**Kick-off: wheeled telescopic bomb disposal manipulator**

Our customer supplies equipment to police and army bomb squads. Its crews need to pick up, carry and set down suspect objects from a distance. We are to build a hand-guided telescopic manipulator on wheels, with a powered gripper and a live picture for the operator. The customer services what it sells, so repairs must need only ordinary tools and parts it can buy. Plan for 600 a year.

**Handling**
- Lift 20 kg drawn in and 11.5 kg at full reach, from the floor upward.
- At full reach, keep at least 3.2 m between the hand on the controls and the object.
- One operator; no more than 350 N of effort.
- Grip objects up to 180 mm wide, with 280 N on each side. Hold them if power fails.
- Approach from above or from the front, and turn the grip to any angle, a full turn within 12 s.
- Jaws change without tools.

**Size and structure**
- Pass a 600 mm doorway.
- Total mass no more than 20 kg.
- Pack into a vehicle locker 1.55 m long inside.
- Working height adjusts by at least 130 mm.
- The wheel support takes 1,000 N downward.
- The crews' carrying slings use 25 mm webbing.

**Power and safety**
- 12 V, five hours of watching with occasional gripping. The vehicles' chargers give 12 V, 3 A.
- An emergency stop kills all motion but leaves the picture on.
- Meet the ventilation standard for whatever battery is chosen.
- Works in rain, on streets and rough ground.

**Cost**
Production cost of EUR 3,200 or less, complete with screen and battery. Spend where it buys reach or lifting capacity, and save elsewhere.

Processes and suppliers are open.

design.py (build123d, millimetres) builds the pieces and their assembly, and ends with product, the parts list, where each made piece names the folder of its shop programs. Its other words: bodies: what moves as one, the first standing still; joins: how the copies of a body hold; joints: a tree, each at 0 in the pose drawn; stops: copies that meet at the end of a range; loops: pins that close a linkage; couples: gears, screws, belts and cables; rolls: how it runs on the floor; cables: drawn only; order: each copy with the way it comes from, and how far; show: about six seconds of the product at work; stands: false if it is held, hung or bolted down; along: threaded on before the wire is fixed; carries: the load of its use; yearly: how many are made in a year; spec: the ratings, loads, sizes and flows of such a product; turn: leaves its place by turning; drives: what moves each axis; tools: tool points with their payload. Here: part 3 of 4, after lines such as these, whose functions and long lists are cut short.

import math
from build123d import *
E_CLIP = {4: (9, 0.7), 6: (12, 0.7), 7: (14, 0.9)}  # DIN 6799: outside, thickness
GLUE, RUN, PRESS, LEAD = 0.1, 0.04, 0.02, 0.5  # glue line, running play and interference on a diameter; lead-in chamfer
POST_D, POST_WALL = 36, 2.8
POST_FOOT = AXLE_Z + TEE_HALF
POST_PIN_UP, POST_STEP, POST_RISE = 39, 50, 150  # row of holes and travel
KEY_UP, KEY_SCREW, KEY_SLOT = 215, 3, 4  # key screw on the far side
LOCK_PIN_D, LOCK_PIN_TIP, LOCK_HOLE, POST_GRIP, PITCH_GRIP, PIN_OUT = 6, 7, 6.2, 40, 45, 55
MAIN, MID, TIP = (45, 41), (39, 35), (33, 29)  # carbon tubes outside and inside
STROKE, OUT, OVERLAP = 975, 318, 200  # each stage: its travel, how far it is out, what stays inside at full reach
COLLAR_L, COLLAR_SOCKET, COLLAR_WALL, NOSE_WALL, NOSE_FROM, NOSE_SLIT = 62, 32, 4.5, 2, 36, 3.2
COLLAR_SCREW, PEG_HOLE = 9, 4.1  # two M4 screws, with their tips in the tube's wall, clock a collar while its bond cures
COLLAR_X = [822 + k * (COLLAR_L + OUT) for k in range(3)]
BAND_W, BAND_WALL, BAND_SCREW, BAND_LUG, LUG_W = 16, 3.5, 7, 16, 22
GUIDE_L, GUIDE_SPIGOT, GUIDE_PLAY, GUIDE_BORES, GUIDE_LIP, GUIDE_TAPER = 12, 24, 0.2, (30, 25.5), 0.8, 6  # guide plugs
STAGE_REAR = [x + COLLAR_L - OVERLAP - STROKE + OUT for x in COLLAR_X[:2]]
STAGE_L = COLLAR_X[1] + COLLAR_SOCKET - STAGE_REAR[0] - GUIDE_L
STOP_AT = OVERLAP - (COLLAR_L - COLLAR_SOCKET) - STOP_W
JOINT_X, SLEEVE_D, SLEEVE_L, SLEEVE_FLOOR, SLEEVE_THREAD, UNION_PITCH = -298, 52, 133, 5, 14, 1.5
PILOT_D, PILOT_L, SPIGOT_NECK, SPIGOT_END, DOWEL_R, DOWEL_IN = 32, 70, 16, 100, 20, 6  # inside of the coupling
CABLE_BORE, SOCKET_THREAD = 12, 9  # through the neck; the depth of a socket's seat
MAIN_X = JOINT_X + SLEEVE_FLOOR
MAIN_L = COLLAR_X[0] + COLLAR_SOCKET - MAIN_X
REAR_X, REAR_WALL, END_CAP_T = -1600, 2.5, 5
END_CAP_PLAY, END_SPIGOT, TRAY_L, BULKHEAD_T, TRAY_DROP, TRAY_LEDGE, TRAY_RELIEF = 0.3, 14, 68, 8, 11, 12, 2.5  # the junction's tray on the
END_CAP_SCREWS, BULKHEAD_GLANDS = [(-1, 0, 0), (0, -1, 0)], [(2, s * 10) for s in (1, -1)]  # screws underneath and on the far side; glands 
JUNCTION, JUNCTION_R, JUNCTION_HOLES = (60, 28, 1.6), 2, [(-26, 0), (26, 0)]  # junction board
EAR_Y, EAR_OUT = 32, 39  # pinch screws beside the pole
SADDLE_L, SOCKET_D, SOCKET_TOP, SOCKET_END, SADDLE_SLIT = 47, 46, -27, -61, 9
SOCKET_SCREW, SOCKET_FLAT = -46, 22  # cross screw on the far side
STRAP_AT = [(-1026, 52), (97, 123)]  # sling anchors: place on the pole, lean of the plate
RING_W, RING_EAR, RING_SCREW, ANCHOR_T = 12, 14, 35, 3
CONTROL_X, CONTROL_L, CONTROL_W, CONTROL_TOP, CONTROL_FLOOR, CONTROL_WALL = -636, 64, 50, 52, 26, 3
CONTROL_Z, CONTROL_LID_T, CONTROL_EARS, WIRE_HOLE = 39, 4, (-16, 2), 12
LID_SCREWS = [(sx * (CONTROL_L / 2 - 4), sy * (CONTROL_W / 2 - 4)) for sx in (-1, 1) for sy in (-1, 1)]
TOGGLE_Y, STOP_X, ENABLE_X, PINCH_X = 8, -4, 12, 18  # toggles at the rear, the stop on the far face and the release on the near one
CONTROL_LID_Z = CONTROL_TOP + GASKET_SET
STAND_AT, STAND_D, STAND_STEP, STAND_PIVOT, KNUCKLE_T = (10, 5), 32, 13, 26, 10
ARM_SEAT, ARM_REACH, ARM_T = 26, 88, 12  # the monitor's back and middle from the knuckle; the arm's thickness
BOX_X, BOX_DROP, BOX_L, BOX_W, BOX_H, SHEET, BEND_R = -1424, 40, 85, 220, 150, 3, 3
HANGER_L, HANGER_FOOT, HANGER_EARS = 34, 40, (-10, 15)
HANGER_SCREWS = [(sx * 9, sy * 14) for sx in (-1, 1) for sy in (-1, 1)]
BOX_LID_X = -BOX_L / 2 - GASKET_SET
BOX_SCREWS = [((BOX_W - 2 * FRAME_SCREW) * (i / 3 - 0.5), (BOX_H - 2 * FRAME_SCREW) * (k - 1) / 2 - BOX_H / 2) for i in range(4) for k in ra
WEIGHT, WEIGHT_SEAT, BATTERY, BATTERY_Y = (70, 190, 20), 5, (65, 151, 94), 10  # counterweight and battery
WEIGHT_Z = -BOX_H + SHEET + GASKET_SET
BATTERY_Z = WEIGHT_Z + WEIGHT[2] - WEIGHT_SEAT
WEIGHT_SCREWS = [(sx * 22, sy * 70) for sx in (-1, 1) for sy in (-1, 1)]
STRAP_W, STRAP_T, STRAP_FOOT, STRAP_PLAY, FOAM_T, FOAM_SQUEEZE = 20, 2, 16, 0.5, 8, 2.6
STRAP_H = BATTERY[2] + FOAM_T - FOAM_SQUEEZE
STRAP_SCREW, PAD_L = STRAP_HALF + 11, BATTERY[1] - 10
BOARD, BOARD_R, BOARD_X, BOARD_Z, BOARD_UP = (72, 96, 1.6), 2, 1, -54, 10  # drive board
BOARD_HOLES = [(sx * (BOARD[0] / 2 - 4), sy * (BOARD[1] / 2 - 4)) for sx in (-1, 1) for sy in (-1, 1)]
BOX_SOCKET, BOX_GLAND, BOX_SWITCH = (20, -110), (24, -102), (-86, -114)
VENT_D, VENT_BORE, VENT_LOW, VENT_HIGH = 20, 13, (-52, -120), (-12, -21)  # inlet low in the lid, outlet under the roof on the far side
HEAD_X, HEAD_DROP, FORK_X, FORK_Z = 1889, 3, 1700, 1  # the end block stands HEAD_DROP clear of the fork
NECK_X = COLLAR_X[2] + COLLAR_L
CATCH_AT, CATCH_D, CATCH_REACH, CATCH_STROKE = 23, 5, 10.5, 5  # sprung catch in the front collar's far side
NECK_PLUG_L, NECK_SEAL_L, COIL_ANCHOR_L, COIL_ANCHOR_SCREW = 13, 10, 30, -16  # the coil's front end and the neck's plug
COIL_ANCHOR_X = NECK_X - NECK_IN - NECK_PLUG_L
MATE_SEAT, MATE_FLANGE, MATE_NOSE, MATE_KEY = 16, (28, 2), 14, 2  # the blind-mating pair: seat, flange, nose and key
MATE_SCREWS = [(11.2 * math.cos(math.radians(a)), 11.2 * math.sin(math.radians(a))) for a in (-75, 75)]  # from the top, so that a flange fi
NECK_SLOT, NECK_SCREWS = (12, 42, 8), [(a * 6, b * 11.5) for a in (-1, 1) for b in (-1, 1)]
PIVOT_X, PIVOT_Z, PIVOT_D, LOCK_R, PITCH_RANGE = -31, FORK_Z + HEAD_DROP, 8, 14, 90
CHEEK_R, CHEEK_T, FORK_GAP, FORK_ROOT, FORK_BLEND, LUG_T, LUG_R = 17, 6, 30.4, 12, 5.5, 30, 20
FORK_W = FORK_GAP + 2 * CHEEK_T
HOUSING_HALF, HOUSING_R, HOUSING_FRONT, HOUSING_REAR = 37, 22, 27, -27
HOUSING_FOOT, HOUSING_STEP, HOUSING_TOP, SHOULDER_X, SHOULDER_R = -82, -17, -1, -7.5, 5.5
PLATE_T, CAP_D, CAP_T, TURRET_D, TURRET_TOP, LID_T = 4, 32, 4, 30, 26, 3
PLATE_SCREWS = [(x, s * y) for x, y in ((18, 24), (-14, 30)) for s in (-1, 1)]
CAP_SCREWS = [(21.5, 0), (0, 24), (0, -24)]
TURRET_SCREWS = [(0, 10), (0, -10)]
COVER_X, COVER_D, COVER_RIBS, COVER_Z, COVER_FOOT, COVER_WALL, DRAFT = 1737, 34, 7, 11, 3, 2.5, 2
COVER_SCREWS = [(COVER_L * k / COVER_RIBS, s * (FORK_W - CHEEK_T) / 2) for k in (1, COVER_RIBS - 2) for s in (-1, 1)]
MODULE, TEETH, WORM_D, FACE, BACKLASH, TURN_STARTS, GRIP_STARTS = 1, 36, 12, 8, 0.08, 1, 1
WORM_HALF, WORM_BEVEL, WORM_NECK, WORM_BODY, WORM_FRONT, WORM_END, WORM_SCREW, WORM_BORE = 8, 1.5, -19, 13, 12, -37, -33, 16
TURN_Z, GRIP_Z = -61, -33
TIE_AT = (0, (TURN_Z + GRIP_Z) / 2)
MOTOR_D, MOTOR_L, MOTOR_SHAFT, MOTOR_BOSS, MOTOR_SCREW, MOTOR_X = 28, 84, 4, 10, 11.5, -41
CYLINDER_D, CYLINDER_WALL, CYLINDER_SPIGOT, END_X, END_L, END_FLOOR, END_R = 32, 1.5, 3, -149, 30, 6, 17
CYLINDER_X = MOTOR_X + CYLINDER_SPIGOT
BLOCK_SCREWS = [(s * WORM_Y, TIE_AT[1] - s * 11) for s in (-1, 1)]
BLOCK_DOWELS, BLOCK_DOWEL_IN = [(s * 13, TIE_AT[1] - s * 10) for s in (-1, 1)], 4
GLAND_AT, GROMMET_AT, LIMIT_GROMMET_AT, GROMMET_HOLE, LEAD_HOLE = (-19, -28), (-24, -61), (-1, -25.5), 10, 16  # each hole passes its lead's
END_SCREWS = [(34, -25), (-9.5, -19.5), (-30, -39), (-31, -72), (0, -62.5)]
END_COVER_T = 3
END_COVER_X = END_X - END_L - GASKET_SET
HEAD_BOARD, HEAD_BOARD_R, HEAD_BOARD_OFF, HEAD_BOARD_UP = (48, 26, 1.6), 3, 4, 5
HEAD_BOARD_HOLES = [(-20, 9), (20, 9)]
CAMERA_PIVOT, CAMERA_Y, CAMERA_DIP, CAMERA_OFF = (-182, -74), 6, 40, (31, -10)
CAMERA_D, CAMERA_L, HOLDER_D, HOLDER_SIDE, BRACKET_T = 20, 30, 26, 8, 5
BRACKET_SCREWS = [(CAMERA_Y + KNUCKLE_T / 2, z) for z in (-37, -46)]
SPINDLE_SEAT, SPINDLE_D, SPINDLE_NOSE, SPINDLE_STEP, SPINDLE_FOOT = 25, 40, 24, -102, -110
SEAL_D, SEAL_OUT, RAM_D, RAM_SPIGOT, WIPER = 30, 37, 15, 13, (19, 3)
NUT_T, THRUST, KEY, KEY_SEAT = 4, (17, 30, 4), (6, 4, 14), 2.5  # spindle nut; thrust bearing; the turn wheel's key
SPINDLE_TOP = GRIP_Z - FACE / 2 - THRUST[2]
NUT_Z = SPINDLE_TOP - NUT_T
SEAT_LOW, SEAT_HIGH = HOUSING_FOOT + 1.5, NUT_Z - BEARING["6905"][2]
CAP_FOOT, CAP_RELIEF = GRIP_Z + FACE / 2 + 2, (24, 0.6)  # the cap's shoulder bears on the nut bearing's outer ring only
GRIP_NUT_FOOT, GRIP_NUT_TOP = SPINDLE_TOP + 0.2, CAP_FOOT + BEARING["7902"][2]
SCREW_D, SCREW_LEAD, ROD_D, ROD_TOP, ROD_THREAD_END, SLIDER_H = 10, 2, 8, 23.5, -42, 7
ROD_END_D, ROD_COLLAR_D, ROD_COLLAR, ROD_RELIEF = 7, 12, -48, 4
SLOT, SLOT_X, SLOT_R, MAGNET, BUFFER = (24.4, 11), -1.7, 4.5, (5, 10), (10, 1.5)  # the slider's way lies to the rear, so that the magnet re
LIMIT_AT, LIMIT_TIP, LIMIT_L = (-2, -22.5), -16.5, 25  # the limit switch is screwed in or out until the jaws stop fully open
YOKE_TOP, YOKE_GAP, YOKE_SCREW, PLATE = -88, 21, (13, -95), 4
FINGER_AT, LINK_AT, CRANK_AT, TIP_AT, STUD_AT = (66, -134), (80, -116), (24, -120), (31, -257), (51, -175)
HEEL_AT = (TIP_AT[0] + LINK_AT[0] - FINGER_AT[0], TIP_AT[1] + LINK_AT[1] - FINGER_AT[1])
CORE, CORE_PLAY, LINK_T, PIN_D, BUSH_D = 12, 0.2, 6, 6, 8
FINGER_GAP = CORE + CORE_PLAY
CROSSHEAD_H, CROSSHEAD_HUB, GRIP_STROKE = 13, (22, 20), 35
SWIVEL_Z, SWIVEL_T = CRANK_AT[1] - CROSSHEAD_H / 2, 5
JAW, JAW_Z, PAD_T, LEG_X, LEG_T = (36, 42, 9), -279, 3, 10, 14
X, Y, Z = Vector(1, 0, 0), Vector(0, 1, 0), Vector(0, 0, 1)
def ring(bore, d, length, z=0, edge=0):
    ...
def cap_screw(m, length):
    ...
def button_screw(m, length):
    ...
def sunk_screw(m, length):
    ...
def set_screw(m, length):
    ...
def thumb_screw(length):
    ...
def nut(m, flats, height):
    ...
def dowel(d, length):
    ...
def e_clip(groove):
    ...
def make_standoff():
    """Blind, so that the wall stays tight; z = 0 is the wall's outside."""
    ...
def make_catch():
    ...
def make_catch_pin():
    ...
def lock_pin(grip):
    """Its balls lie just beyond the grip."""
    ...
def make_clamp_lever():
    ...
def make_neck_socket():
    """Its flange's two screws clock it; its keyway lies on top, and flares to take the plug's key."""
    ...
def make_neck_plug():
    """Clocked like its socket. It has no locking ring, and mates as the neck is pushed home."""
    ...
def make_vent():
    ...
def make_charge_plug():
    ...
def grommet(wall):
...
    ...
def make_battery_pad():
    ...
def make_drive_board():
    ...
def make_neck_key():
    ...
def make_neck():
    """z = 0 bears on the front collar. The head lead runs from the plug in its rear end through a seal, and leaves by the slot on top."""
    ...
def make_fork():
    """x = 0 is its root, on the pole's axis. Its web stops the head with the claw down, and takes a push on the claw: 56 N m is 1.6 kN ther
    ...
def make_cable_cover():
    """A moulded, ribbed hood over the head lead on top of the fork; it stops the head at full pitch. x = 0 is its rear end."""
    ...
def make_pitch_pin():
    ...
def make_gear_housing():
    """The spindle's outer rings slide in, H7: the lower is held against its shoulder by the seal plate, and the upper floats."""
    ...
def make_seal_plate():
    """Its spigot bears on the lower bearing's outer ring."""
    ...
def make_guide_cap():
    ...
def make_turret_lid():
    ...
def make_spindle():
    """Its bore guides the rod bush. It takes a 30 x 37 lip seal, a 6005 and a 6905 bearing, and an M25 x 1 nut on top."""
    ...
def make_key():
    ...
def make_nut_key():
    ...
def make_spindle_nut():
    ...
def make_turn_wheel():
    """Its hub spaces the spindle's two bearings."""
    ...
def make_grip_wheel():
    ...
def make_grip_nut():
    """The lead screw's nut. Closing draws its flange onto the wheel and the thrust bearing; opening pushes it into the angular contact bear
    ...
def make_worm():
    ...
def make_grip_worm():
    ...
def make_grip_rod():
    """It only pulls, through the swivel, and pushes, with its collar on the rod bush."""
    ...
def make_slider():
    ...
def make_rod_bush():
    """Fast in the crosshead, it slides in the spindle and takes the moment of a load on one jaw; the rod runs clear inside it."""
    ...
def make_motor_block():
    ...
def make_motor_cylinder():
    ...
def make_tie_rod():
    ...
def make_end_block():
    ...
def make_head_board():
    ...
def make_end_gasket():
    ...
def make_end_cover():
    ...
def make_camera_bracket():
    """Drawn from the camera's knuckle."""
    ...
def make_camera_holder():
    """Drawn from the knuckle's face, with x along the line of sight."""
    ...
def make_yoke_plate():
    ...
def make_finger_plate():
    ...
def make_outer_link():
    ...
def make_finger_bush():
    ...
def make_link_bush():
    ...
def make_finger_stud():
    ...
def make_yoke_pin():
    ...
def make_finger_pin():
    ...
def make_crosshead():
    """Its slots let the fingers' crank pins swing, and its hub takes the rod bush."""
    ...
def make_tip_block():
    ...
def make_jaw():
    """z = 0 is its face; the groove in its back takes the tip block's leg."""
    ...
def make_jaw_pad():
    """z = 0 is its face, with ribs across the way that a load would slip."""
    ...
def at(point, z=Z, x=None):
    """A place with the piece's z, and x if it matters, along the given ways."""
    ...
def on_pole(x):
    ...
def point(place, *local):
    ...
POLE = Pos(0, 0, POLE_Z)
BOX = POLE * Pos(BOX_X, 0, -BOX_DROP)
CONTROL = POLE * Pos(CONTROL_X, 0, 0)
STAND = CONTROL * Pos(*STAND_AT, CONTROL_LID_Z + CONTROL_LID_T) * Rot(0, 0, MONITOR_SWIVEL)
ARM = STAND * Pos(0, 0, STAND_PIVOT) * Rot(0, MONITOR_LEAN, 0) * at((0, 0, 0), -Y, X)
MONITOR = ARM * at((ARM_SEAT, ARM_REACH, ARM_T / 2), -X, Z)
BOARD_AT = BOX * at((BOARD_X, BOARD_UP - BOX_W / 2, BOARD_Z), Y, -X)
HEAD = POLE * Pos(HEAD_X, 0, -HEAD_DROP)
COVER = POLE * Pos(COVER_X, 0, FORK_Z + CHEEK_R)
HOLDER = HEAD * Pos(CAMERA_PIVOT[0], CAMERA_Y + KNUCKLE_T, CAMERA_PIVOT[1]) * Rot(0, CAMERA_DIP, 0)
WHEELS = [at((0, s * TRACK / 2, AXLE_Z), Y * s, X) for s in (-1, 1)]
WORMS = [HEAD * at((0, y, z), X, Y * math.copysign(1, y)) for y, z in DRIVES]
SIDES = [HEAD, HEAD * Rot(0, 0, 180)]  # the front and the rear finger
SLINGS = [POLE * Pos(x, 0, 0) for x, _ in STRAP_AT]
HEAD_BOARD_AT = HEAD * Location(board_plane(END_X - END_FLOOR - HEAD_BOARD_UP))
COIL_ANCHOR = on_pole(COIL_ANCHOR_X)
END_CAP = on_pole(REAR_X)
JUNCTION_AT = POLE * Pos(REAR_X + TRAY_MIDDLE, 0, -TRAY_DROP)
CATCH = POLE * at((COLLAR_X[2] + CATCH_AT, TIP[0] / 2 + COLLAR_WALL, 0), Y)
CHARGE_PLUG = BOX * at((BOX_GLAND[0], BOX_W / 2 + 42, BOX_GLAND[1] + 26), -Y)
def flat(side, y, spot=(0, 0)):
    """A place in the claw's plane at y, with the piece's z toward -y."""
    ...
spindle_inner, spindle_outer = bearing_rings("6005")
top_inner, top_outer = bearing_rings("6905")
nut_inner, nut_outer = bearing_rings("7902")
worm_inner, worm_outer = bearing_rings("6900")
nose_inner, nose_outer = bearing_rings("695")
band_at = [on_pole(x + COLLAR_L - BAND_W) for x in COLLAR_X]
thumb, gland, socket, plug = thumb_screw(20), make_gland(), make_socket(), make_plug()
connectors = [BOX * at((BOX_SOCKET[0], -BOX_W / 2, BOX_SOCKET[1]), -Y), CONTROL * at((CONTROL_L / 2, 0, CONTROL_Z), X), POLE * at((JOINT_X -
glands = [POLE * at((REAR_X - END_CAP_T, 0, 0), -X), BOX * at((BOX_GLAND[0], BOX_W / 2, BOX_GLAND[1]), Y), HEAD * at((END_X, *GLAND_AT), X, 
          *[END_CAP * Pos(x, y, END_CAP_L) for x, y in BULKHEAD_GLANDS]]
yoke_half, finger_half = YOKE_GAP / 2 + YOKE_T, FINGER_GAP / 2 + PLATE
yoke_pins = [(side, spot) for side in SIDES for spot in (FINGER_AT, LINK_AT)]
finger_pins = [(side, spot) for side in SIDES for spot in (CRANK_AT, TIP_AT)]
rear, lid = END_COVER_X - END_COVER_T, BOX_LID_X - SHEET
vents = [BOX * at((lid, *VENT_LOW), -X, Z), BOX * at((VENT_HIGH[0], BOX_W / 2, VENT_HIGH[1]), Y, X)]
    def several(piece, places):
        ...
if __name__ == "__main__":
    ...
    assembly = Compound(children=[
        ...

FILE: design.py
        at((0, POST_D / 2, POST_FOOT + KEY_UP), Y) * button_screw(KEY_SCREW, 6),  # Key screw-1
        at((POST_D / 2 + 0.5 - POST_GRIP, 0, POST_FOOT + POST_PIN_UP), -X) * lock_pin(POST_GRIP),  # Post pin-1
        POLE * make_saddle(),  # Saddle-1
        POLE * at((0, EAR_Y, SADDLE_SLIT + LUG_W / 2)) * thumb,  # Saddle screw-1
        POLE * at((0, SOCKET_FLAT, SOCKET_SCREW), Y) * thumb_screw(45),  # Socket screw-1
        # telescope
        on_pole(MAIN_X) * make_main_tube(),  # Main tube-1
        on_pole(STAGE_REAR[0] + GUIDE_L) * make_middle_tube(),  # Middle tube-1
        on_pole(STAGE_REAR[1] + GUIDE_L) * make_front_tube(),  # Front tube-1
        on_pole(STAGE_REAR[0] + GUIDE_L) * make_middle_guide(),  # Middle guide-1
        on_pole(STAGE_REAR[1] + GUIDE_L) * make_front_guide(),  # Front guide-1
        on_pole(STAGE_REAR[0] + STOP_AT) * make_middle_stop(),  # Middle stop-1
        on_pole(STAGE_REAR[1] + STOP_AT) * make_front_stop(),  # Front stop-1
        on_pole(COLLAR_X[0]) * make_main_collar(),  # Main collar-1
        on_pole(COLLAR_X[1]) * make_middle_collar(),  # Middle collar-1
        on_pole(COLLAR_X[2]) * make_front_collar(),  # Front collar-1
        *several(button_screw(4, 6), [POLE * at((x + COLLAR_SCREW, s * (on / 2 + COLLAR_WALL), 0), Y * s) for x, (on, _) in zip(COLLAR_X, COLLARS) for s in (-1, 1)]),  # Collar screw
        CATCH * make_catch(),  # Neck catch-1
        CATCH * make_catch_pin(),  # Neck catch pin-1
        COIL_ANCHOR * make_coil_anchor(),  # Coil anchor-1
        *several(set_screw(4, 6), [POLE * at((COIL_ANCHOR_X + COIL_ANCHOR_SCREW, s * (TIP[0] / 2 - 0.4), 0), Y * s) for s in (-1, 1)]),  # Anchor screw
        band_at[0] * make_main_band(),  # Main band-1
        band_at[1] * make_middle_band(),  # Middle band-1
        band_at[2] * make_front_band(),  # Front band-1
        *several(thumb, [b * at((-grips / 2 - NOSE_WALL - BAND_SCREW, LUG_W / 2, BAND_W / 2), Y) for b, (_, grips) in zip(band_at, COLLARS)]),  # Band screw
        # coupling and rear tube
        on_pole(JOINT_X) * make_coupling_sleeve(),  # Coupling sleeve-1
        on_pole(JOINT_X) * make_coupling_spigot(),  # Coupling spigot-1
        on_pole(JOINT_X) * Pos(0, DOWEL_R, -DOWEL_IN) * dowel(3, 10),  # Coupling pin-1
        on_pole(JOINT_X) * make_coupling_nut(),  # Coupling nut-1
        on_pole(REAR_X) * make_rear_tube(),  # Rear tube-1
        END_CAP * make_end_cap(),  # End cap-1
        *several(button_screw(4, 10), [END_CAP * at(way * MAIN[0] / 2 + Z * END_SPIGOT / 2, way) for way in map(Vector, END_CAP_SCREWS)]),  # End cap screw
        JUNCTION_AT * make_junction_board(),  # Junction board-1
        *several(button_screw(3, 8), [JUNCTION_AT * Pos(u, v, JUNCTION[2]) for u, v in JUNCTION_HOLES]),  # Junction screw
        *several(gland, glands),  # Gland
        *several(socket, connectors),  # Socket
        *several(plug, connectors),  # Plug
        *several(make_sling_ring(), SLINGS),  # Sling ring
        *several(make_sling_plate(), [s * at((0, -RING_EAR / 2, RING_SCREW), -Y, X) * Rot(0, 0, lean) for s, (_, lean) in zip(SLINGS, STRAP_AT)]),  # Sling plate
        *several(button_screw(5, 16), [s * at((0, -RING_EAR / 2 - ANCHOR_T, RING_SCREW), -Y) for s in SLINGS]),  # Sling screw
        # controls and monitor
        CONTROL * make_control_box(),  # Control box-1
        *several(cap_screw(4, 16), [CONTROL * at((x, EAR_Y, CONTROL_EARS[0]), -Z) for x in (-PINCH_X, PINCH_X)]),  # Control clamp screw
        CONTROL * Pos(0, 0, CONTROL_FLOOR) * make_bushing(),  # Loom grommet-1
        *several(make_toggle(), [CONTROL * at((-CONTROL_L / 2, y, CONTROL_Z), -X, Z) for y in (-TOGGLE_Y, TOGGLE_Y)]),  # Toggle switch
        *several(nut(6, 8, 1.6), [CONTROL * at((-CONTROL_L / 2, y, CONTROL_Z), -X, Z) for y in (-TOGGLE_Y, TOGGLE_Y)]),  # Toggle nut
        CONTROL * at((ENABLE_X, -CONTROL_W / 2, CONTROL_Z), -Y, X) * make_push_button(),  # Release button-1
        CONTROL * at((STOP_X, CONTROL_W / 2, CONTROL_Z), Y) * make_stop_button(),  # Stop button-1
        CONTROL * Pos(0, 0, CONTROL_TOP) * make_control_gasket(),  # Control gasket-1
        CONTROL * Pos(0, 0, CONTROL_LID_Z) * make_control_lid(),  # Control lid-1
        *several(button_screw(3, 10), [CONTROL * Pos(x, y, CONTROL_LID_Z + CONTROL_LID_T) for x, y in LID_SCREWS]),  # Control lid screw
        STAND * make_monitor_stand(),  # Monitor stand-1
        STAND * at((0, 0, -CONTROL_LID_T), -Z) * button_screw(6, 10),  # Stand screw-1
        ARM * make_monitor_arm(),  # Monitor arm-1
        ARM * Pos(0, 0, ARM_T) * thumb,  # Tilt screw-1
        MONITOR * make_monitor(),  # Monitor-1
        MONITOR * make_screen(),  # Screen-1
        MONITOR * at((0, 0, -KNUCKLE_T), -Z) * make_monitor_screw(),  # Monitor screw-1
        # battery box
        POLE * Pos(BOX_X, 0, 0) * make_hanger(),  # Hanger-1
        POLE * Pos(BOX_X, -EAR_Y, HANGER_EARS[1]) * make_clamp_lever(),  # Clamp lever-1
        BOX * make_box_tray(),  # Box tray-1
        BOX * make_near_box_side(),  # Near box side-1
        BOX * make_far_box_side(),  # Far box side-1
        BOX * Pos(-BOX_L / 2, 0, 0) * make_box_frame(),  # Box frame-1
        *several(button_screw(5, 12), [BOX * at((x, y, -SHEET), -Z) for x, y in HANGER_SCREWS]),  # Hanger screw
        BOX * Pos(BOX_LID_X, 0, 0) * make_box_gasket(),  # Box gasket-1
        BOX * Pos(lid, 0, 0) * make_box_lid(),  # Box lid-1
        *several(button_screw(4, 10), [BOX * at((lid, y, z), -X) for y, z in BOX_SCREWS]),  # Box screw
        BOX * at((lid, *BOX_SWITCH), -X, Z) * make_main_switch(),  # Main switch-1
        BOX * Pos(0, BATTERY_Y, WEIGHT_Z) * make_floor_gasket(),  # Floor gasket-1
        BOX * Pos(0, BATTERY_Y, WEIGHT_Z) * make_counterweight(),  # Counterweight-1
        *several(button_screw(5, 12), [BOX * at((x, BATTERY_Y + y, -BOX_H), -Z) for x, y in WEIGHT_SCREWS]),  # Weight screw

        BOX * Pos(0, BATTERY_Y, BATTERY_Z) * make_battery(),  # Battery-1
        BOX * Pos(0, BATTERY_Y, BATTERY_Z) * make_battery_strap(),  # Battery strap-1
        BOX * Pos(0, BATTERY_Y, BATTERY_Z + STRAP_H) * make_battery_pad(),  # Battery pad-1
        *several(button_screw(4, 8), [BOX * Pos(0, BATTERY_Y + s * STRAP_SCREW, BATTERY_Z + STRAP_T) for s in (-1, 1)]),  # Strap screw
        BOARD_AT * make_drive_board(),  # Drive board-1
        *several(make_standoff(), [BOARD_AT * Pos(u, v, -BOARD_UP) for u, v in BOARD_HOLES]),  # Standoff
        *several(button_screw(3, 6), [BOARD_AT * Pos(u, v, BOARD[2]) for u, v in BOARD_HOLES]),  # Board screw
        *several(nut(16, 19, 3), [BOX * at((BOX_SOCKET[0], SHEET - BOX_W / 2, BOX_SOCKET[1]), Y), BOX * at((BOX_LID_X, *BOX_SWITCH), X, Z)]),  # Socket nut
        BOX * at((BOX_GLAND[0], BOX_W / 2 - SHEET, BOX_GLAND[1]), -Y) * nut(12, 15, 3),  # Gland nut-1
        CHARGE_PLUG * make_charge_plug(),  # Charge plug-1
        *several(make_vent(), vents),  # Vent
        *several(nut(VENT_D, 24, 4), [v * Pos(0, 0, -SHEET - 4) for v in vents]),  # Vent nut
        # fork
        on_pole(NECK_X) * make_neck(),  # Neck-1
        on_pole(NECK_X) * make_neck_key(),  # Neck key-1
        COIL_ANCHOR * make_neck_socket(),  # Neck socket-1
        COIL_ANCHOR * make_neck_plug(),  # Neck plug-1
        *several(cap_screw(2.5, 8), [COIL_ANCHOR * at((x, y, z), way) for z, way in ((MATE_FLANGE[1], Z), (NECK_PLUG_L - MATE_FLANGE[1], -Z)) for x, y in MATE_SCREWS]),  # Flange screw
        on_pole(NECK_X - NECK_SEAL_L / 2) * ring(5.5, CABLE_BORE, NECK_SEAL_L),  # Neck seal-1
        POLE * Pos(FORK_X, 0, 0) * make_fork(),  # Fork-1
        *several(cap_screw(4, 20), [POLE * at((FORK_X + FORK_ROOT, y, z), X) for y, z in NECK_SCREWS]),  # Neck screw
        COVER * make_cable_cover(),  # Cable cover-1
        *several(button_screw(3, 8), [COVER * Pos(x, y, COVER_FOOT) for x, y in COVER_SCREWS]),  # Cover screw
        HEAD * at((PIVOT_X, -FORK_W / 2, PIVOT_Z), -Y) * make_pitch_pin(),  # Pitch pin-1
        HEAD * at((PIVOT_X, FORK_W / 2 + 0.12, PIVOT_Z), Y, X) * e_clip(6),  # Pitch clip-1
        HEAD * at((PIVOT_X - LOCK_R, FORK_W / 2, PIVOT_Z), Y) * lock_pin(PITCH_GRIP),  # Pitch lock-1
        # head
        HEAD * make_gear_housing(),  # Gear housing-1
        HEAD * at((HOUSING_FRONT, 0, TURN_Z), X) * thumb_screw(6),  # Grease screw-1
        HEAD * make_seal_plate(),  # Seal plate-1
        HEAD * Pos(0, 0, HOUSING_FOOT - PLATE_T) * ring(SEAL_D, SEAL_OUT, PLATE_T),  # Lip seal-1
        *several(sunk_screw(4, 10), [HEAD * at((x, y, HOUSING_FOOT - PLATE_T), -Z) for x, y in PLATE_SCREWS]),  # Plate screw
        HEAD * make_spindle(),  # Spindle-1
        HEAD * Pos(0, 0, SEAT_LOW) * spindle_inner,  # Spindle bearing inner-1
        HEAD * Pos(0, 0, SEAT_LOW) * spindle_outer,  # Spindle bearing outer-1
        HEAD * Pos(0, 0, SEAT_HIGH) * top_inner,  # Top bearing inner-1
        HEAD * Pos(0, 0, SEAT_HIGH) * top_outer,  # Top bearing outer-1
        HEAD * make_key(),  # Key-1
        HEAD * Pos(0, 0, TURN_Z) * Rot(0, 0, 90) * make_turn_wheel(),  # Turn wheel-1
        HEAD * Pos(0, 0, NUT_Z) * make_spindle_nut(),  # Spindle nut-1
        HEAD * Pos(0, 0, SPINDLE_TOP) * ring(THRUST[0] + 0.1, THRUST[1], 1),  # Thrust washer-1
        HEAD * Pos(0, 0, SPINDLE_TOP + 1) * ring(THRUST[0] + 0.05, THRUST[1] - 0.2, THRUST[2] - 1),  # Thrust cage-1
        HEAD * Pos(0, 0, GRIP_Z) * Rot(0, 0, 90) * make_grip_wheel(),  # Grip wheel-1
        HEAD * make_grip_nut(),  # Grip nut-1
        HEAD * make_nut_key(),  # Nut key-1
        HEAD * Pos(0, 0, CAP_FOOT) * nut_inner,  # Nut bearing inner-1
        HEAD * Pos(0, 0, CAP_FOOT) * nut_outer,  # Nut bearing outer-1
        HEAD * make_grip_rod(),  # Grip rod-1
        HEAD * Pos(0, 0, ROD_TOP - SLIDER_H) * make_slider(),  # Slider-1
        HEAD * at((0, -5, ROD_TOP - SLIDER_H / 2), Y) * dowel(3, 10),  # Slider pin-1
        HEAD * at((-ROD_END_D / 2, 0, ROD_TOP - SLIDER_H / 2), -X) * dowel(*MAGNET),  # Magnet-1
        HEAD * make_rod_bush(),  # Rod bush-1
        HEAD * Pos(0, 0, SPINDLE_FOOT) * ring(RAM_D - RUN, *WIPER),  # Rod wiper-1
        HEAD * make_guide_cap(),  # Guide cap-1
        *several(button_screw(4, 10), [HEAD * Pos(x, y, HOUSING_TOP + CAP_T) for x, y in CAP_SCREWS]),  # Cap screw
        HEAD * Pos(0, 0, TURRET_TOP) * make_turret_lid(),  # Turret lid-1
        HEAD * Pos(0, 0, TURRET_TOP) * make_buffer(),  # Buffer-1
        *several(sunk_screw(3, 8), [HEAD * Pos(x, y, TURRET_TOP + LID_T) for x, y in TURRET_SCREWS]),  # Turret screw
        WORMS[0] * make_worm(),  # Worm-1
        WORMS[1] * make_grip_worm(),  # Grip worm-1
        *several(worm_inner, [w * Pos(0, 0, HOUSING_REAR) for w in WORMS]),  # Worm bearing inner
        *several(worm_outer, [w * Pos(0, 0, HOUSING_REAR) for w in WORMS]),  # Worm bearing outer
        *several(nose_inner, [w * Pos(0, 0, WORM_FRONT) for w in WORMS]),  # Nose bearing inner
        *several(nose_outer, [w * Pos(0, 0, WORM_FRONT) for w in WORMS]),  # Nose bearing outer
        *several(e_clip(7), [w * Pos(0, 0, HOUSING_REAR - E_CLIP[7][1]) for w in WORMS]),  # Worm clip
        *several(set_screw(3, 4), [w * at((5.5, 0, WORM_SCREW), X) for w in WORMS]),  # Worm screw
        *several(dowel(3, 10), [HEAD * at((HOUSING_REAR + BLOCK_DOWEL_IN, y, z), -X) for y, z in BLOCK_DOWELS]),  # Block dowel
        HEAD * make_motor_block(),  # Motor block-1
        *several(set_screw(4, 5), [w * at((CYLINDER_D / 2 - 0.3, 0, WORM_SCREW), X) for w in WORMS]),  # Access plug
        *several(cap_screw(4, 18), [HEAD * at((CYLINDER_X, y, z), -X) for y, z in BLOCK_SCREWS]),  # Block screw
        HEAD * at((LIMIT_TIP, *LIMIT_AT), -X) * dowel(5, LIMIT_L),  # Limit switch-1
        HEAD * at((CYLINDER_X, *LIMIT_AT), -X, Z) * nut(5, 8, 2.5),  # Limit nut-1
        WORMS[0] * Pos(0, 0, MOTOR_X) * make_motor(),  # Turn motor-1
        WORMS[0] * Pos(0, 0, MOTOR_X) * make_motor_shaft(),  # Turn motor shaft-1
        WORMS[1] * Pos(0, 0, MOTOR_X) * make_motor(),  # Grip motor-1
        WORMS[1] * Pos(0, 0, MOTOR_X) * make_motor_shaft(),  # Grip motor shaft-1
        *several(cap_screw(3, 12), [w * Pos(0, s * MOTOR_SCREW, HOUSING_REAR - 7) for w in WORMS for s in (-1, 1)]),  # Motor screw
        *several(make_motor_cylinder(), [w * Pos(0, 0, END_X) for w in WORMS]),  # Motor cylinder
        HEAD * at((CYLINDER_X, *TIE_AT), X) * make_tie_rod(),  # Tie rod-1
        HEAD * make_end_block(),  # End block-1
        HEAD * at((END_X - END_FLOOR, *TIE_AT), -X) * button_screw(4, 12),  # Tie screw-1
        HEAD * Pos(END_COVER_X, 0, 0) * make_end_gasket(),  # End gasket-1
        HEAD * Pos(END_COVER_X, 0, 0) * make_end_cover(),  # End cover-1
        *several(button_screw(3, 10), [HEAD * at((rear, y, z), -X) for y, z in END_SCREWS]),  # End screw
        HEAD_BOARD_AT * make_head_board(),  # Head board-1
        *several(button_screw(3, 6), [HEAD_BOARD_AT * Pos(u, v, HEAD_BOARD[2]) for u, v in HEAD_BOARD_HOLES]),  # Head board screw
        HEAD * at((END_COVER_X, *GROMMET_AT), -X) * grommet(END_COVER_T),  # Grommet-1
        HEAD * at((END_X, *LIMIT_GROMMET_AT), -X) * grommet(END_FLOOR),  # Limit grommet-1
        flat(HEAD, CAMERA_Y + KNUCKLE_T, CAMERA_PIVOT) * make_camera_bracket(),  # Camera bracket-1
        *several(button_screw(3, 8), [HEAD * at((rear - BRACKET_T, y, z), -X) for y, z in BRACKET_SCREWS]),  # Bracket screw
        HOLDER * make_camera_holder(),  # Camera holder-1
        HOLDER * at((CAMERA_OFF[0], -HOLDER_SIDE, CAMERA_OFF[1]), X) * make_camera(),  # Camera-1
        HOLDER * at((0, KNUCKLE_T, 0), Y) * thumb,  # Camera screw-1
        # claw
        *several(make_yoke_plate(), [flat(side, -YOKE_GAP / 2) for side in SIDES]),  # Yoke plate
        *several(button_screw(5, 12), [flat(side, -yoke_half, (s * YOKE_SCREW[0], YOKE_SCREW[1])) for side in SIDES for s in (-1, 1)]),  # Yoke screw
        *several(make_finger_plate(), [flat(side, y) for side in SIDES for y in (-FINGER_GAP / 2, finger_half)]),  # Finger plate
        *several(make_finger_bush(), [flat(side, 0, FINGER_AT) for side in SIDES]),  # Finger bush
        *several(make_finger_stud(), [flat(side, 0, STUD_AT) for side in SIDES]),  # Finger stud
        *several(button_screw(3, 8), [side * at((STUD_AT[0], s * finger_half, STUD_AT[1]), Y * s) for side in SIDES for s in (-1, 1)]),  # Stud screw
        *several(make_outer_link(), [flat(side, LINK_T / 2) for side in SIDES]),  # Outer link
        *several(make_link_bush(), [flat(side, 0, LINK_AT) for side in SIDES]),  # Link bush
        *several(make_yoke_pin(), [flat(side, -yoke_half, spot) for side, spot in yoke_pins]),  # Yoke pin
        *several(e_clip(4), [flat(side, yoke_half + 0.82, spot) for side, spot in yoke_pins]),  # Yoke clip
        *several(make_finger_pin(), [flat(side, -finger_half, spot) for side, spot in finger_pins]),  # Finger pin
        *several(e_clip(4), [flat(side, finger_half + 0.82, spot) for side, spot in finger_pins]),  # Finger clip
        flat(HEAD, CORE / 2, (0, CRANK_AT[1])) * make_crosshead(),  # Crosshead-1
        HEAD * Pos(0, 0, SWIVEL_Z - 3.5) * ring(8.2, 16, 3.5),  # Swivel cage-1
        HEAD * Pos(0, 0, SWIVEL_Z - SWIVEL_T) * ring(ROD_D, 15.8, SWIVEL_T - 3.5),  # Swivel washer-1
        HEAD * at((0, 0, SWIVEL_Z - SWIVEL_T), -Z, X) * nut(6, 10, 7),  # Rod nut-1
        *several(make_tip_block(), [flat(side, CORE / 2) for side in SIDES]),  # Tip block
        *several(dowel(5, CORE), [flat(side, CORE / 2, HEEL_AT) for side in SIDES]),  # Heel pin
        *several(make_jaw(), [side * at((PAD_T, 0, JAW_Z), X, Y) for side in SIDES]),  # Jaw
        *several(make_jaw_pad(), [side * at((0, 0, JAW_Z), X, Y) for side in SIDES]),  # Jaw pad
        *several(thumb, [side * at((LEG_X + LEG_T, 0, JAW_Z - 3), X) for side in SIDES]),  # Jaw screw
    ])


# ================================================================ product
def copies(text):
    """"Tee, Tyre 1 2" gives Tee-1, Tyre-1 and Tyre-2."""
    found = []
    for words in (item.split() for item in text.split(",")):
        name = " ".join(w for w in words if not w.isdigit())
        found += [f"{name}-{n}" for n in [w for w in words if w.isdigit()] or [1]]
    return found


def joined(a, b, how):
    """Joins copies pair by pair; a single copy joins all on the other side."""
    a, b = copies(a), copies(b)
    return [[a[k % len(a)], b[k % len(b)], how] for k in range(max(len(a), len(b)))]


def thread(male, d, pitch, start, end):
    return {"male": male, "d": d, "pitch": pitch, "from": list(start), "to": list(end)}


def made(material, finish, names, **more):
    return {n: {"folder": n.lower().replace(" ", "_"), "material": material, "finish": finish, **more} for n in names.split(", ")}


def bought(what, names, **more):
    return {n: {"bought": what, **more} for n in names.split(", ")}


def put(text, way=None, travel=40, **more):
    return {"put": [text] if text[0] == "@" else copies(text), **({"from": list(way), "travel": travel} if way else {}), **more}


def group(name, *steps):
    return {"group": name, "steps": list(steps)}


def spot(place, *local):
    return [round(v, 3) for v in point(place, *local)]


def hinge(name, on, moves, where, axis, **more):
    return {"name": name, "type": "hinge", "on": on, "moves": moves, "at": where, "axis": list(axis), **more}


def slide(name, on, moves, where, axis, span, **more):
    return {"name": name, "type": "slide", "on": on, "moves": moves, "at": where, "axis": list(axis), "range": span, **more}


def cable(d, *runs, finish="black rubber"):
    """Each run is a body, a place and points in it; a point may carry its way."""
    points = [(body, point(place, *p[:3]), place, p[3:]) for body, place, *row in runs for p in row]
    through = []
    for k, (body, here, place, way) in enumerate(points):
        legs = [(q[1] - p[1]).normalized() for p, q in zip(points[max(k - 1, 0):k + 1], points[max(k, 1):k + 2])]
        ahead = point(place, *way[0]) - place.position if way else legs[0] + legs[-1]
        through.append([body, [round(v, 2) for v in here], [round(v, 3) for v in ahead.normalized()]])
    return {"d": d, "finish": finish, "through": through}


AL, STRONG, BENT, STAINLESS, BRONZE = "aluminium 6061-T6", "aluminium 7075-T6", "aluminium 5052-H32", "stainless steel 303", "phosphor bronze"
BLACK, GOLD = "#1b1b1d anodised aluminium", "#d9a93c anodised aluminium"
CARBON = dict(material="carbon fibre", finish="#2b2623 plastic")
PLASTIC = dict(material="PA6", finish="black plastic")
STEEL = dict(material="stainless steel 304", finish="stainless steel")
RACE = dict(material="bearing steel 100Cr6", finish="steel")
MOTOR_HOLES = [thread(False, 3, 0.5, (0, y, 0), (0, y, -7)) for y in (-MOTOR_SCREW, MOTOR_SCREW)]
TURN_MOTOR = "planetary gear motor 28 mm, 12 V 6 W, 5 ohms, 27:1, 270 rpm idle, 0.32 N m, with plug"
GRIP_MOTOR = "planetary gear motor 28 mm, 12 V 20 W, 1.6 ohms, 5.2:1, 2200 rpm idle, 0.14 N m, with plug"
NECK_CATCH, WHEEL_BRONZE = "sprung index plunger M8 x 0.75, pin 5, with pull knob", dict(material=BRONZE, finish="bronze")
WHEEL_BOUGHT, CONNECTOR = "wheel 12 inch, nylon centre with foam tyre", "locking connector M16, 19 poles, 3 A, IP67"
FINGERS = [("front", SIDES[0], 1), ("rear", SIDES[1], -1)]
FULL = STROKE - OUT

pieces = {
    **made(AL, BLACK, "Tee, Axle tube, Inner post, Outer post, Saddle, Main collar, Middle collar, Front collar, Main band, Middle band, Front band, End cap, Sling ring, Sling plate"),
    **made(AL, BLACK, "Control box, Control lid, Monitor stand, Monitor arm, Hanger, Neck, Fork, Gear housing, Seal plate, Guide cap, Turret lid, Motor block, Motor cylinder, End block, End cover, Camera bracket"),
    **made(AL, BLACK, "Yoke plate, Tip block, Jaw"),
    **made(AL, "aluminium", "Hub spacer, Coil anchor"),
    **made(AL, GOLD, "Finger plate, Outer link, Finger stud"),
    **made(STRONG, BLACK, "Coupling spigot, Rear tube, Crosshead"),
    **made(STRONG, BLACK, "Coupling sleeve", threads=[thread(True, SLEEVE_D, UNION_PITCH, (0, 0, 0), (0, 0, SLEEVE_THREAD))]),
    **made(AL, BLACK, "Coupling nut", threads=[thread(False, SLEEVE_D, UNION_PITCH, (0, 0, SLEEVE_THREAD), (0, 0, -1))]),
    **made(BENT, "black paint", "Box tray, Near box side, Far box side, Box frame, Box lid"),
    **made(BENT, "aluminium", "Battery strap"),
    **made("mild steel S235", "zinc steel", "Counterweight"),
    **made(STAINLESS, "stainless steel", "Stub axle, Hub washer, Pitch pin, Yoke pin, Finger pin"),
    **made(STAINLESS, "stainless steel", "Tie rod", threads=[thread(True, 5, 0.8, (0, 0, 9), (0, 0, 1.6))]),
    **made(STAINLESS, "stainless steel", "Spindle", threads=[thread(True, SPINDLE_SEAT, 1, (0, 0, SPINDLE_TOP), (0, 0, NUT_Z + 0.5))]),
    **made(STAINLESS, "stainless steel", "Spindle nut", threads=[thread(False, SPINDLE_SEAT, 1, (0, 0, 0), (0, 0, NUT_T))]),
    **made(STAINLESS, "stainless steel", "Grip rod", threads=[thread(True, SCREW_D, SCREW_LEAD, (0, 0, ROD_TOP - SLIDER_H), (0, 0, ROD_THREAD_END))]),
    **made("steel C45", "blackened steel", "Worm, Grip worm"),
    **made(BRONZE, "bronze", "Slider, Rod bush, Finger bush, Link bush, Middle stop, Front stop"),
    **made(BRONZE, "bronze", "Grip nut", threads=[thread(False, SCREW_D, SCREW_LEAD, (0, 0, GRIP_NUT_TOP), (0, 0, GRIP_NUT_FOOT))]),
    **made("phenolic laminate", "#7a4a26 plastic", "Middle guide, Front guide"),
    **made("ASA", "#5c5f3a plastic", "Cable cover"),
    **made("PA12", "black plastic", "Camera holder"),
    **made("rubber NBR", "black rubber", "Jaw pad, End gasket, Control gasket, Box gasket, Floor gasket"),
    **made("foam", "dark grey foam", "Battery pad"),
    **made("FR4", "green plastic", "Drive board, Head board, Junction board"),
    **bought(f"carbon fibre tube 45 x 41 x {MAIN_L}, drilled, with key rib", "Main tube", grams=490, **CARBON),
    **bought(f"carbon fibre tube 39 h8 x 35 x {STAGE_L}, ground and drilled, with key rib", "Middle tube", grams=435, **CARBON),
    **bought(f"carbon fibre tube 33 h8 x 29 x {STAGE_L}, ground and drilled", "Front tube", grams=360, **CARBON),
    **bought(WHEEL_BOUGHT, "Wheel centre", grams=470, material="PA6-GF30", finish="#1d1e22 plastic"),
    **bought(WHEEL_BOUGHT, "Tyre", grams=640, material="rubber", finish="#232427 rubber"),
    **bought("BEARING 6001", "Wheel bearing inner, Wheel bearing outer"),
    **bought("BEARING 6005", "Spindle bearing inner, Spindle bearing outer"),
    **bought("ball bearing 6905, 25 x 42 x 9", "Top bearing inner, Top bearing outer", grams=21, **RACE),
    **bought("angular contact ball bearing 7902, 15 x 28 x 7", "Nut bearing inner, Nut bearing outer", grams=8, **RACE),
    **bought("BEARING 6900", "Worm bearing inner, Worm bearing outer"),
    **bought("BEARING 695", "Nose bearing inner, Nose bearing outer"),
    **bought("needle thrust bearing AXK 1730 with washers", "Thrust washer", grams=4, **RACE),
    **bought("needle thrust bearing AXK 1730 with washers", "Thrust cage", grams=8, **RACE),
    **bought("thrust ball bearing F8-16M", "Swivel cage, Swivel washer", grams=2, **RACE),
    **bought(f"throated worm wheel CuSn12, module {MODULE}, {TEETH} teeth, for {TURN_STARTS} start, bore {SPINDLE_SEAT} with keyway", "Turn wheel", grams=56, **WHEEL_BRONZE),
    **bought(f"throated worm wheel CuSn12, module {MODULE}, {TEETH} teeth, for {GRIP_STARTS} start, bore {THRUST[0]} with keyway", "Grip wheel", grams=57, **WHEEL_BRONZE),
    **bought("shaft lip seal 30 x 37 x 4", "Lip seal", grams=3, material="rubber NBR", finish="black rubber"),
    **bought("rod wiper seal 15 x 19 x 3", "Rod wiper", grams=0.5, material="rubber NBR", finish="black rubber"),
    **bought("slit rubber grommet 3 x 10, for a 3 mm wall", "Grommet", grams=0.7, material="rubber EPDM", finish="black rubber"),
    **bought("slit rubber grommet 3 x 10, for a 6 mm wall", "Limit grommet", grams=1, material="rubber EPDM", finish="black rubber"),
    **bought("rubber cable grommet 9 x 12 x 8", "Loom grommet", grams=0.6, material="rubber EPDM", finish="black rubber"),
    **bought("rubber cable seal 5.5 x 12 x 10", "Neck seal", grams=1, material="rubber EPDM", finish="black rubber"),
    **bought("parallel key DIN 6885 6 x 4 x 14", "Key", grams=2.4, material="steel C45", finish="steel"),
    **bought("parallel key DIN 6885 3 x 3 x 7", "Nut key", grams=0.5, material="steel C45", finish="steel"),
    **bought("parallel key DIN 6885 3 x 3 x 20", "Neck key", grams=1.4, **STEEL),
    **bought("knurled thumb screw M5 x 20, with hexagon socket", "Band screw, Saddle screw, Tilt screw, Camera screw, Jaw screw", grams=13, threads=[thread(True, 5, 0.8, (0, 0, 0), (0, 0, -20))], **STEEL),
    **bought("knurled thumb screw M5 x 45, with hexagon socket", "Socket screw", grams=17, threads=[thread(True, 5, 0.8, (0, 0, 0), (0, 0, -45))], **STEEL),
    **bought("knurled thumb screw M5 x 6, with hexagon socket", "Grease screw", grams=11, threads=[thread(True, 5, 0.8, (0, 0, 0), (0, 0, -6))], **STEEL),
    **bought("clamping lever M8 x 25", "Clamp lever", grams=48, material="zinc", finish="dark grey paint", threads=[thread(True, 8, 1.25, (0, 0, 0), (0, 0, -25))]),
    **bought(f"ball lock pin 6 x {POST_GRIP}", "Post pin", grams=18, material="stainless steel 304", finish="blackened steel"),
    **bought(f"ball lock pin 6 x {PITCH_GRIP}", "Pitch lock", grams=19, material="stainless steel 304", finish="blackened steel"),
    **bought(NECK_CATCH, "Neck catch", grams=5, material="stainless steel 304", finish="blackened steel", threads=[thread(True, 8, 0.75, (0, 0, 0), (0, 0, 0.1 - COLLAR_WALL))]),
    **bought(NECK_CATCH, "Neck catch pin", grams=5, material="stainless steel 304", finish="blackened steel"),
    **bought("camera screw 1/4-20 x 16", "Monitor screw", grams=9, material="stainless steel 304", finish="blackened steel", threads=[thread(True, 6.35, 1.27, (0, 0, 0), (0, 0, -16))]),
    **bought("lock nut M16 x 1", "Socket nut", grams=3, material="brass C360", finish="nickel", threads=[thread(False, 16, 1, (0, 0, 0), (0, 0, 3))]),
    **bought("lock nut M12 x 1.5", "Gland nut", grams=1, threads=[thread(False, 12, 1.5, (0, 0, 0), (0, 0, 3))], **PLASTIC),
    **bought(TURN_MOTOR, "Turn motor", grams=195, material="mild steel S235", finish="zinc steel", threads=MOTOR_HOLES),
    **bought(TURN_MOTOR, "Turn motor shaft", grams=3, material="steel C45", finish="steel"),
    **bought(GRIP_MOTOR, "Grip motor", grams=190, material="mild steel S235", finish="zinc steel", threads=MOTOR_HOLES),
    **bought(GRIP_MOTOR, "Grip motor shaft", grams=3, material="steel C45", finish="steel"),
    **bought("sealed lead-acid battery 12 V 9 Ah, 151 x 65 x 94", "Battery", grams=2650, material="ABS", finish="dark grey plastic"),
    **bought("7 inch TFT monitor 12 V 6.5 W, 500 cd/m2", "Monitor", grams=330, material="ABS", finish="#26262a plastic", threads=[thread(False, 6.35, 1.27, (0, 0, 0), (0, 0, 8))]),
    **bought("7 inch TFT monitor 12 V 6.5 W, 500 cd/m2", "Screen", grams=60, material="glass", finish="#10161f plastic"),
    **bought("bullet camera 1080p, 2.8 mm lens, IP68, 12 V 1.5 W, with plug", "Camera", grams=24, material="aluminium 6061-T6", finish="dark grey paint"),
    **bought(CONNECTOR, "Socket", grams=14, material="brass C360", finish="nickel", threads=[thread(True, 16, 1, (0, 0, 0), (0, 0, -8))]),
    **bought(CONNECTOR, "Plug", grams=22, material="brass C360", finish="nickel"),
    **bought("blind-mating flange socket, keyed, insert floating 0.3 mm and 3 degrees, 19 poles, 3 A, IP67", "Neck socket", grams=17, material="brass C360", finish="nickel"),
    **bought("blind-mating flange plug, keyed, 19 poles, 3 A, IP67", "Neck plug", grams=18, material="brass C360", finish="nickel"),
    **bought("ventilation plug M20 x 1.5, hooded, with mesh, IP44, 1.2 cm2 free", "Vent", grams=5, threads=[thread(True, VENT_D, 1.5, (0, 0, 0), (0, 0, -8))], **PLASTIC),
    **bought("lock nut M20 x 1.5", "Vent nut", grams=1, threads=[thread(False, VENT_D, 1.5, (0, 0, 0), (0, 0, 4))], **PLASTIC),
    **bought("charging plug, 2 sunk contacts, 12 V 3 A", "Charge plug", grams=5, **PLASTIC),
    **bought("reed limit switch M5 x 0.5 x 25, normally closed, pull-in 20 AT, 0.25 A, with plug", "Limit switch", grams=3, threads=[thread(True, 5, 0.5, (0, 0, 0), (0, 0, LIMIT_L))], **STEEL),
    **bought("latching stop switch 16 mm, normally closed, IP65, 3 A", "Stop button", grams=16, material="PA6", finish="#b01e18 plastic", threads=[thread(True, 16, 1, (0, 0, 0), (0, 0, -8))]),
    **bought("sealed toggle switch, spring return to the middle, IP67, 3 A", "Toggle switch", grams=6, material="brass C360", finish="nickel", threads=[thread(True, 6, 0.75, (0, 0, 5), (0, 0, -3))]),
    **bought("lock nut M6 x 0.75", "Toggle nut", grams=0.4, material="brass C360", finish="nickel", threads=[thread(False, 6, 0.75, (0, 0, 0), (0, 0, 1.6))]),
    **bought("push switch 12 mm, normally open, IP67, 1 A", "Release button", grams=6, threads=[thread(True, 12, 0.75, (0, 0, 0), (0, 0, -7))], **PLASTIC),
    **bought("latching push switch 16 mm, IP67, 12 V 10 A", "Main switch", grams=12, material="aluminium 6061-T6", finish="black paint", threads=[thread(True, 16, 1, (0, 0, 0), (0, 0, -10))]),
    **bought("GLAND M12", "Gland", finish="black plastic"),
    **bought("MAGNET 5x10", "Magnet"),
    **bought("FOOT 10x1.5", "Buffer"),
    **bought("ISO4035 M5x0.5", "Limit nut"),
    **bought("blind self-clinching standoff M3 x 10", "Standoff", grams=0.8, material="mild steel S235", finish="zinc steel", threads=[thread(False, 3, 0.5, (0, 0, BOARD_UP), (0, 0, BOARD_UP - 6.5))]),
    **bought("ISO7040 M6", "Rod nut"),
    **bought("DIN6799 4", "Yoke clip, Finger clip"),
    **bought("DIN6799 6", "Pitch clip"),
    **bought("DIN6799 7", "Worm clip"),
    **bought("ISO2338 5x35", "Tee pin"),
    **bought("ISO2338 5x12", "Heel pin"),
    **bought("ISO2338 3x10", "Coupling pin, Slider pin, Block dowel"),
    **bought("ISO4026 M3x4", "Worm screw"),
    **bought("ISO4026 M4x5", "Access plug"),
    **bought("ISO4026 M4x6", "Anchor screw"),
    **bought("ISO10642 M3x8", "Turret screw", finish="blackened steel"),
    **bought("ISO10642 M4x10", "Plate screw"),
    **bought("ISO4762 M2.5x8", "Flange screw"),
    **bought("ISO4762 M3x12", "Motor screw"),
    **bought("ISO4762 M4x16", "Control clamp screw", finish="blackened steel"),
    **bought("ISO4762 M4x18", "Block screw", finish="blackened steel"),
    **bought("ISO4762 M4x20", "Neck screw"),
    **bought("ISO7380 M3x6", "Board screw, Head board screw"),
    **bought("ISO7380 M3x6", "Key screw", finish="blackened steel"),
    **bought("ISO7380 M3x8", "Cover screw, Bracket screw", finish="blackened steel"),
    **bought("ISO7380 M3x8", "Stud screw, Junction screw"),
    **bought("ISO7380 M3x10", "Control lid screw, End screw", finish="blackened steel"),
    **bought("ISO7380 M4x6", "Collar screw"),
    **bought("ISO7380 M4x8", "Strap screw", finish="blackened steel"),
    **bought("ISO7380 M4x10", "Box screw, Cap screw, End cap screw", finish="blackened steel"),
    **bought("ISO7380 M4x12", "Tie screw"),
    **bought("ISO7380 M5x12", "Weight screw", finish="blackened steel"),
    **bought("ISO7380 M5x12", "Hanger screw, Yoke screw"),
    **bought("ISO7380 M5x16", "Sling screw", finish="blackened steel"),
    **bought("ISO7380 M6x10", "Stand screw"),
    **bought("ISO7380 M6x12", "Hub screw", finish="blackened steel"),
}

bodies = {
    "axle": copies("Tee, Axle tube, Tee pin, Stub axle 1 2, Wheel bearing inner 1 2 3 4, Hub spacer 1 2, Hub washer 1 2, Hub screw 1 2, Inner post"),
    "near wheel": copies("Wheel centre 1, Tyre 1, Wheel bearing outer 1 2"),
    "far wheel": copies("Wheel centre 2, Tyre 2, Wheel bearing outer 3 4"),
    "post pin": copies("Post pin"),
    "pole": copies("Outer post, Key screw, Saddle, Saddle screw, Socket screw, Main tube, Main collar, Collar screw 1 2, Main band, Band screw 1, Coupling sleeve, Coupling spigot, Coupling pin, Coupling nut, Rear tube, End cap, "
                   "End cap screw 1 2, Junction board, Junction screw 1 2, Gland 1 2 4 6 7, Socket 1 2 3, Plug 1 2 3, Sling ring 1 2, Sling plate 1 2, Sling screw 1 2, Control box, Control clamp screw 1 2, Loom grommet, Toggle switch 1 2, Toggle nut 1 2, Release button, Stop button, "
                   "Control gasket, Control lid, Control lid screw 1 2 3 4, Monitor stand, Stand screw, Monitor arm, Tilt screw, Monitor, Screen, Monitor screw, Hanger, Clamp lever, Hanger screw 1 2 3 4, "
                   "Box tray, Near box side, Far box side, Box frame, Box gasket, Box lid, Box screw 1 2 3 4 5 6 7 8 9 10, Main switch, Floor gasket, Counterweight, Weight screw 1 2 3 4, "
                   "Battery, Battery strap, Battery pad, Strap screw 1 2, Drive board, Standoff 1 2 3 4, Board screw 1 2 3 4, Socket nut 1 2, Gland nut, Charge plug, Vent 1 2, Vent nut 1 2"),
    "middle stage": copies("Middle tube, Middle guide, Middle stop, Middle collar, Collar screw 3 4, Middle band, Band screw 2"),
    "front stage": copies("Front tube, Front guide, Front stop, Front collar, Collar screw 5 6, Front band, Band screw 3, Neck catch, Coil anchor, Anchor screw 1 2, Gland 5, Neck socket, Flange screw 1 2 3 4, "
                          "Neck, Neck key, Neck plug, Neck seal, Fork, Neck screw 1 2 3 4, Cable cover, Cover screw 1 2 3 4, Pitch pin, Pitch clip"),
    "neck catch": copies("Neck catch pin"),
    "pitch lock": copies("Pitch lock"),
    "head": copies("Gear housing, Grease screw, Seal plate, Lip seal, Plate screw 1 2 3 4, Spindle bearing outer, Top bearing outer, Nut bearing outer, Guide cap, Cap screw 1 2 3, Limit switch, Limit nut, Turret lid, Buffer, Turret screw 1 2, "
                   "Worm bearing outer 1 2, Nose bearing outer 1 2, Block dowel 1 2, Motor block, Access plug 1 2, Block screw 1 2, Turn motor, Grip motor, Motor screw 1 2 3 4, Motor cylinder 1 2, Tie rod, End block, Tie screw, "
                   "Gland 3, End gasket, End cover, End screw 1 2 3 4 5, Head board, Head board screw 1 2, Grommet, Limit grommet, Camera bracket, Bracket screw 1 2, Camera holder, Camera, Camera screw"),
    "turn worm": copies("Worm, Worm bearing inner 1, Nose bearing inner 1, Worm clip 1, Worm screw 1, Turn motor shaft"),
    "grip worm": copies("Grip worm, Worm bearing inner 2, Nose bearing inner 2, Worm clip 2, Worm screw 2, Grip motor shaft"),
    "spindle": copies("Spindle, Spindle bearing inner, Top bearing inner, Key, Turn wheel, Spindle nut, Thrust washer, Rod wiper, Yoke plate 1 2, Yoke screw 1 2 3 4, Yoke pin 1 2 3 4, Yoke clip 1 2 3 4"),
    "grip wheel": copies("Grip wheel, Grip nut, Nut key, Thrust cage, Nut bearing inner"),
    "rod": copies("Grip rod, Slider, Slider pin, Magnet, Swivel washer, Rod nut"),
    "crosshead": copies("Crosshead, Rod bush, Swivel cage"),
}
for k, (side, _, _) in enumerate(FINGERS, 1):
    pair = f"{2 * k - 1} {2 * k}"
    bodies[f"{side} finger"] = copies(f"Finger plate {pair}, Finger bush {k}, Finger stud {k}, Stud screw {pair}, Finger pin {pair}, Finger clip {pair}")
    bodies[f"{side} link"] = copies(f"Outer link {k}, Link bush {k}")
    bodies[f"{side} jaw"] = copies(f"Tip block {k}, Heel pin {k}, Jaw {k}, Jaw pad {k}, Jaw screw {k}")

# Screws in the head and claw, the collar, anchor, flange and hub screws and the key screw get thread locker; dowel pins get retaining compound.
# Threads that lead into the gear housing, the end block or a box get sealant, as do the housing's faces, the end cap's flange, the grommets' slits and the feet of hanger and monitor stand.
# The boards are varnished. A glass ply parts carbon and metal in each bond. A collar's epoxy bears 0.5 MPa at 27 N m of roll, and is warmed off for repair.
joins = [
    *joined("Axle tube, Inner post", "Tee", "glue"), *joined("Tee pin", "Tee", "press"), *joined("Stub axle 1 2", "Axle tube", "glue"),
    *joined("Wheel bearing outer 1 2 3 4", "Wheel centre 1 1 2 2", "press"),
    *joined("Coupling sleeve", "Main tube", "glue"), *joined("Middle stop, Middle guide", "Middle tube", "glue"), *joined("Front stop, Front guide", "Front tube", "glue"),
    *joined("Main collar, Middle collar, Front collar", "Main tube, Middle tube, Front tube", "glue"),
    # the two stages are clamped by hand; the neck's band and the saddle stay put, and are drawn up with a key
    *joined("Main band, Middle band, Front band, Neck", "Main collar, Middle collar, Front collar, Front collar", "clamp"), *joined("Neck key", "Neck", "glue"), *joined("Neck seal", "Neck", "press"),
    *joined("Saddle, Sling ring 2", "Main tube", "clamp"), *joined("Hanger, Sling ring 1, Control box", "Rear tube", "clamp"),
    *joined("Coupling spigot", "Rear tube", "glue"), *joined("Coupling pin", "Coupling spigot", "press"),
    *joined("Near box side, Far box side, Box frame", "Box tray", "weld"), *joined("Near box side, Far box side", "Box frame", "weld"),  # TIG, tight all round, and dressed flush
    *joined("Standoff 1 2 3 4", "Near box side", "press"), *joined("Battery pad", "Battery strap", "glue"), *joined("Floor gasket", "Counterweight", "glue"),
    *joined("Camera", "Camera holder", "glue"), *joined("Grommet, Limit grommet", "End cover, End block", "snap"), *joined("Loom grommet", "Control box", "press"),
    *joined("Motor cylinder 1 2", "Motor block", "glue"), *joined("Motor cylinder 1 2, Tie screw", "End block", "glue"),  # a soft sealant that parts for service, while the tie rod holds them
    *joined("Lip seal", "Seal plate", "press"), *joined("Rod wiper", "Spindle", "press"), *joined("Rod bush", "Crosshead", "press"),
    *joined("Slider pin", "Slider", "press"), *joined("Magnet", "Slider", "glue"), *joined("Buffer", "Turret lid", "glue"),
    *joined("Spindle bearing inner, Top bearing inner", "Spindle", "press"), *joined("Nose bearing outer 1 2, Block dowel 1 2", "Gear housing", "press"),
    *joined("Nut bearing inner", "Grip nut", "press"), *joined("Worm bearing inner 1 2", "Worm, Grip worm", "press"),
    *joined("Finger bush 1 1 2 2", "Finger plate 1 2 3 4", "press"), *joined("Link bush 1 2", "Outer link 1 2", "press"), *joined("Heel pin 1 2", "Tip block 1 2", "press"), *joined("Jaw pad 1 2", "Jaw 1 2", "glue"),
]

joints = [
    *[hinge(name, "axle", name, spot(w), Y) for name, w in zip(("near wheel", "far wheel"), WHEELS)],
    slide("post", "axle", "pole", [0, 0, POST_FOOT], Z, [0, POST_RISE], after={"post pin": PIN_OUT}, holds_by=["Post pin-1", "Inner post-1"]),
    slide("post pin", "pole", "post pin", [0, 0, POST_FOOT + POST_PIN_UP], -X, [0, PIN_OUT], loose=True),  # its balls hold it until its button is pressed
    slide("middle stage", "pole", "middle stage", spot(POLE, COLLAR_X[0] + COLLAR_L), X, [-OUT, FULL], holds_by=["Main collar-1", "Middle tube-1"]),
    slide("front stage", "middle stage", "front stage", spot(POLE, COLLAR_X[1] + COLLAR_L), X, [-OUT, FULL], holds_by=["Middle collar-1", "Front tube-1"]),
    slide("neck catch", "front stage", "neck catch", spot(CATCH), Y, [0, CATCH_STROKE], holds_by=["Neck catch-1", "Neck catch pin-1"]),  # its own spring keeps it in the neck
    slide("pitch lock", "front stage", "pitch lock", spot(HEAD, PIVOT_X - LOCK_R, 0, PIVOT_Z), Y, [0, PIN_OUT], loose=True),  # ball-locked too, at 0, 45 and 90 degrees
    hinge("pitch", "front stage", "head", spot(HEAD, PIVOT_X, 0, PIVOT_Z), -Y, range=[0, PITCH_RANGE], after={"pitch lock": PIN_OUT}, holds_by=["Pitch lock-1", "Gear housing-1"]),
    hinge("turn", "head", "spindle", spot(HEAD, 0, 0, TURN_Z), Z),  # without end: no cable crosses it
    hinge("turn worm", "head", "turn worm", spot(WORMS[0]), X),
    slide("grip", "head", "rod", spot(HEAD), -Z, [0, GRIP_STROKE]),
    hinge("grip wheel", "head", "grip wheel", spot(HEAD, 0, 0, GRIP_Z), Z),
    hinge("grip worm", "head", "grip worm", spot(WORMS[1]), X),
    {"name": "crosshead", "type": "slide", "on": "spindle", "moves": "crosshead", "at": spot(HEAD, 0, 0, CRANK_AT[1]), "axis": list(-Z)},
]
loops = [{"between": ["rod", "crosshead"], "type": "ball", "at": spot(HEAD, 0, 0, CRANK_AT[1]), "axis": list(Z)}]  # the swivel: a thrust bearing on the rod's end
for side, place, s in FINGERS:
    pin = lambda where: spot(place, where[0], 0, where[1])
    joints += [hinge(f"{side} finger", "spindle", f"{side} finger", pin(FINGER_AT), -Y * s), hinge(f"{side} link", "spindle", f"{side} link", pin(LINK_AT), -Y * s),
               hinge(f"{side} jaw", f"{side} finger", f"{side} jaw", pin(TIP_AT), -Y * s)]
    loops += [{"between": ["crosshead", f"{side} finger"], "type": "slot", "along": [1, 0, 0], "at": pin(CRANK_AT), "axis": [0, 1, 0]},
              {"between": [f"{side} link", f"{side} jaw"], "at": pin(HEEL_AT), "axis": [0, 1, 0]}]
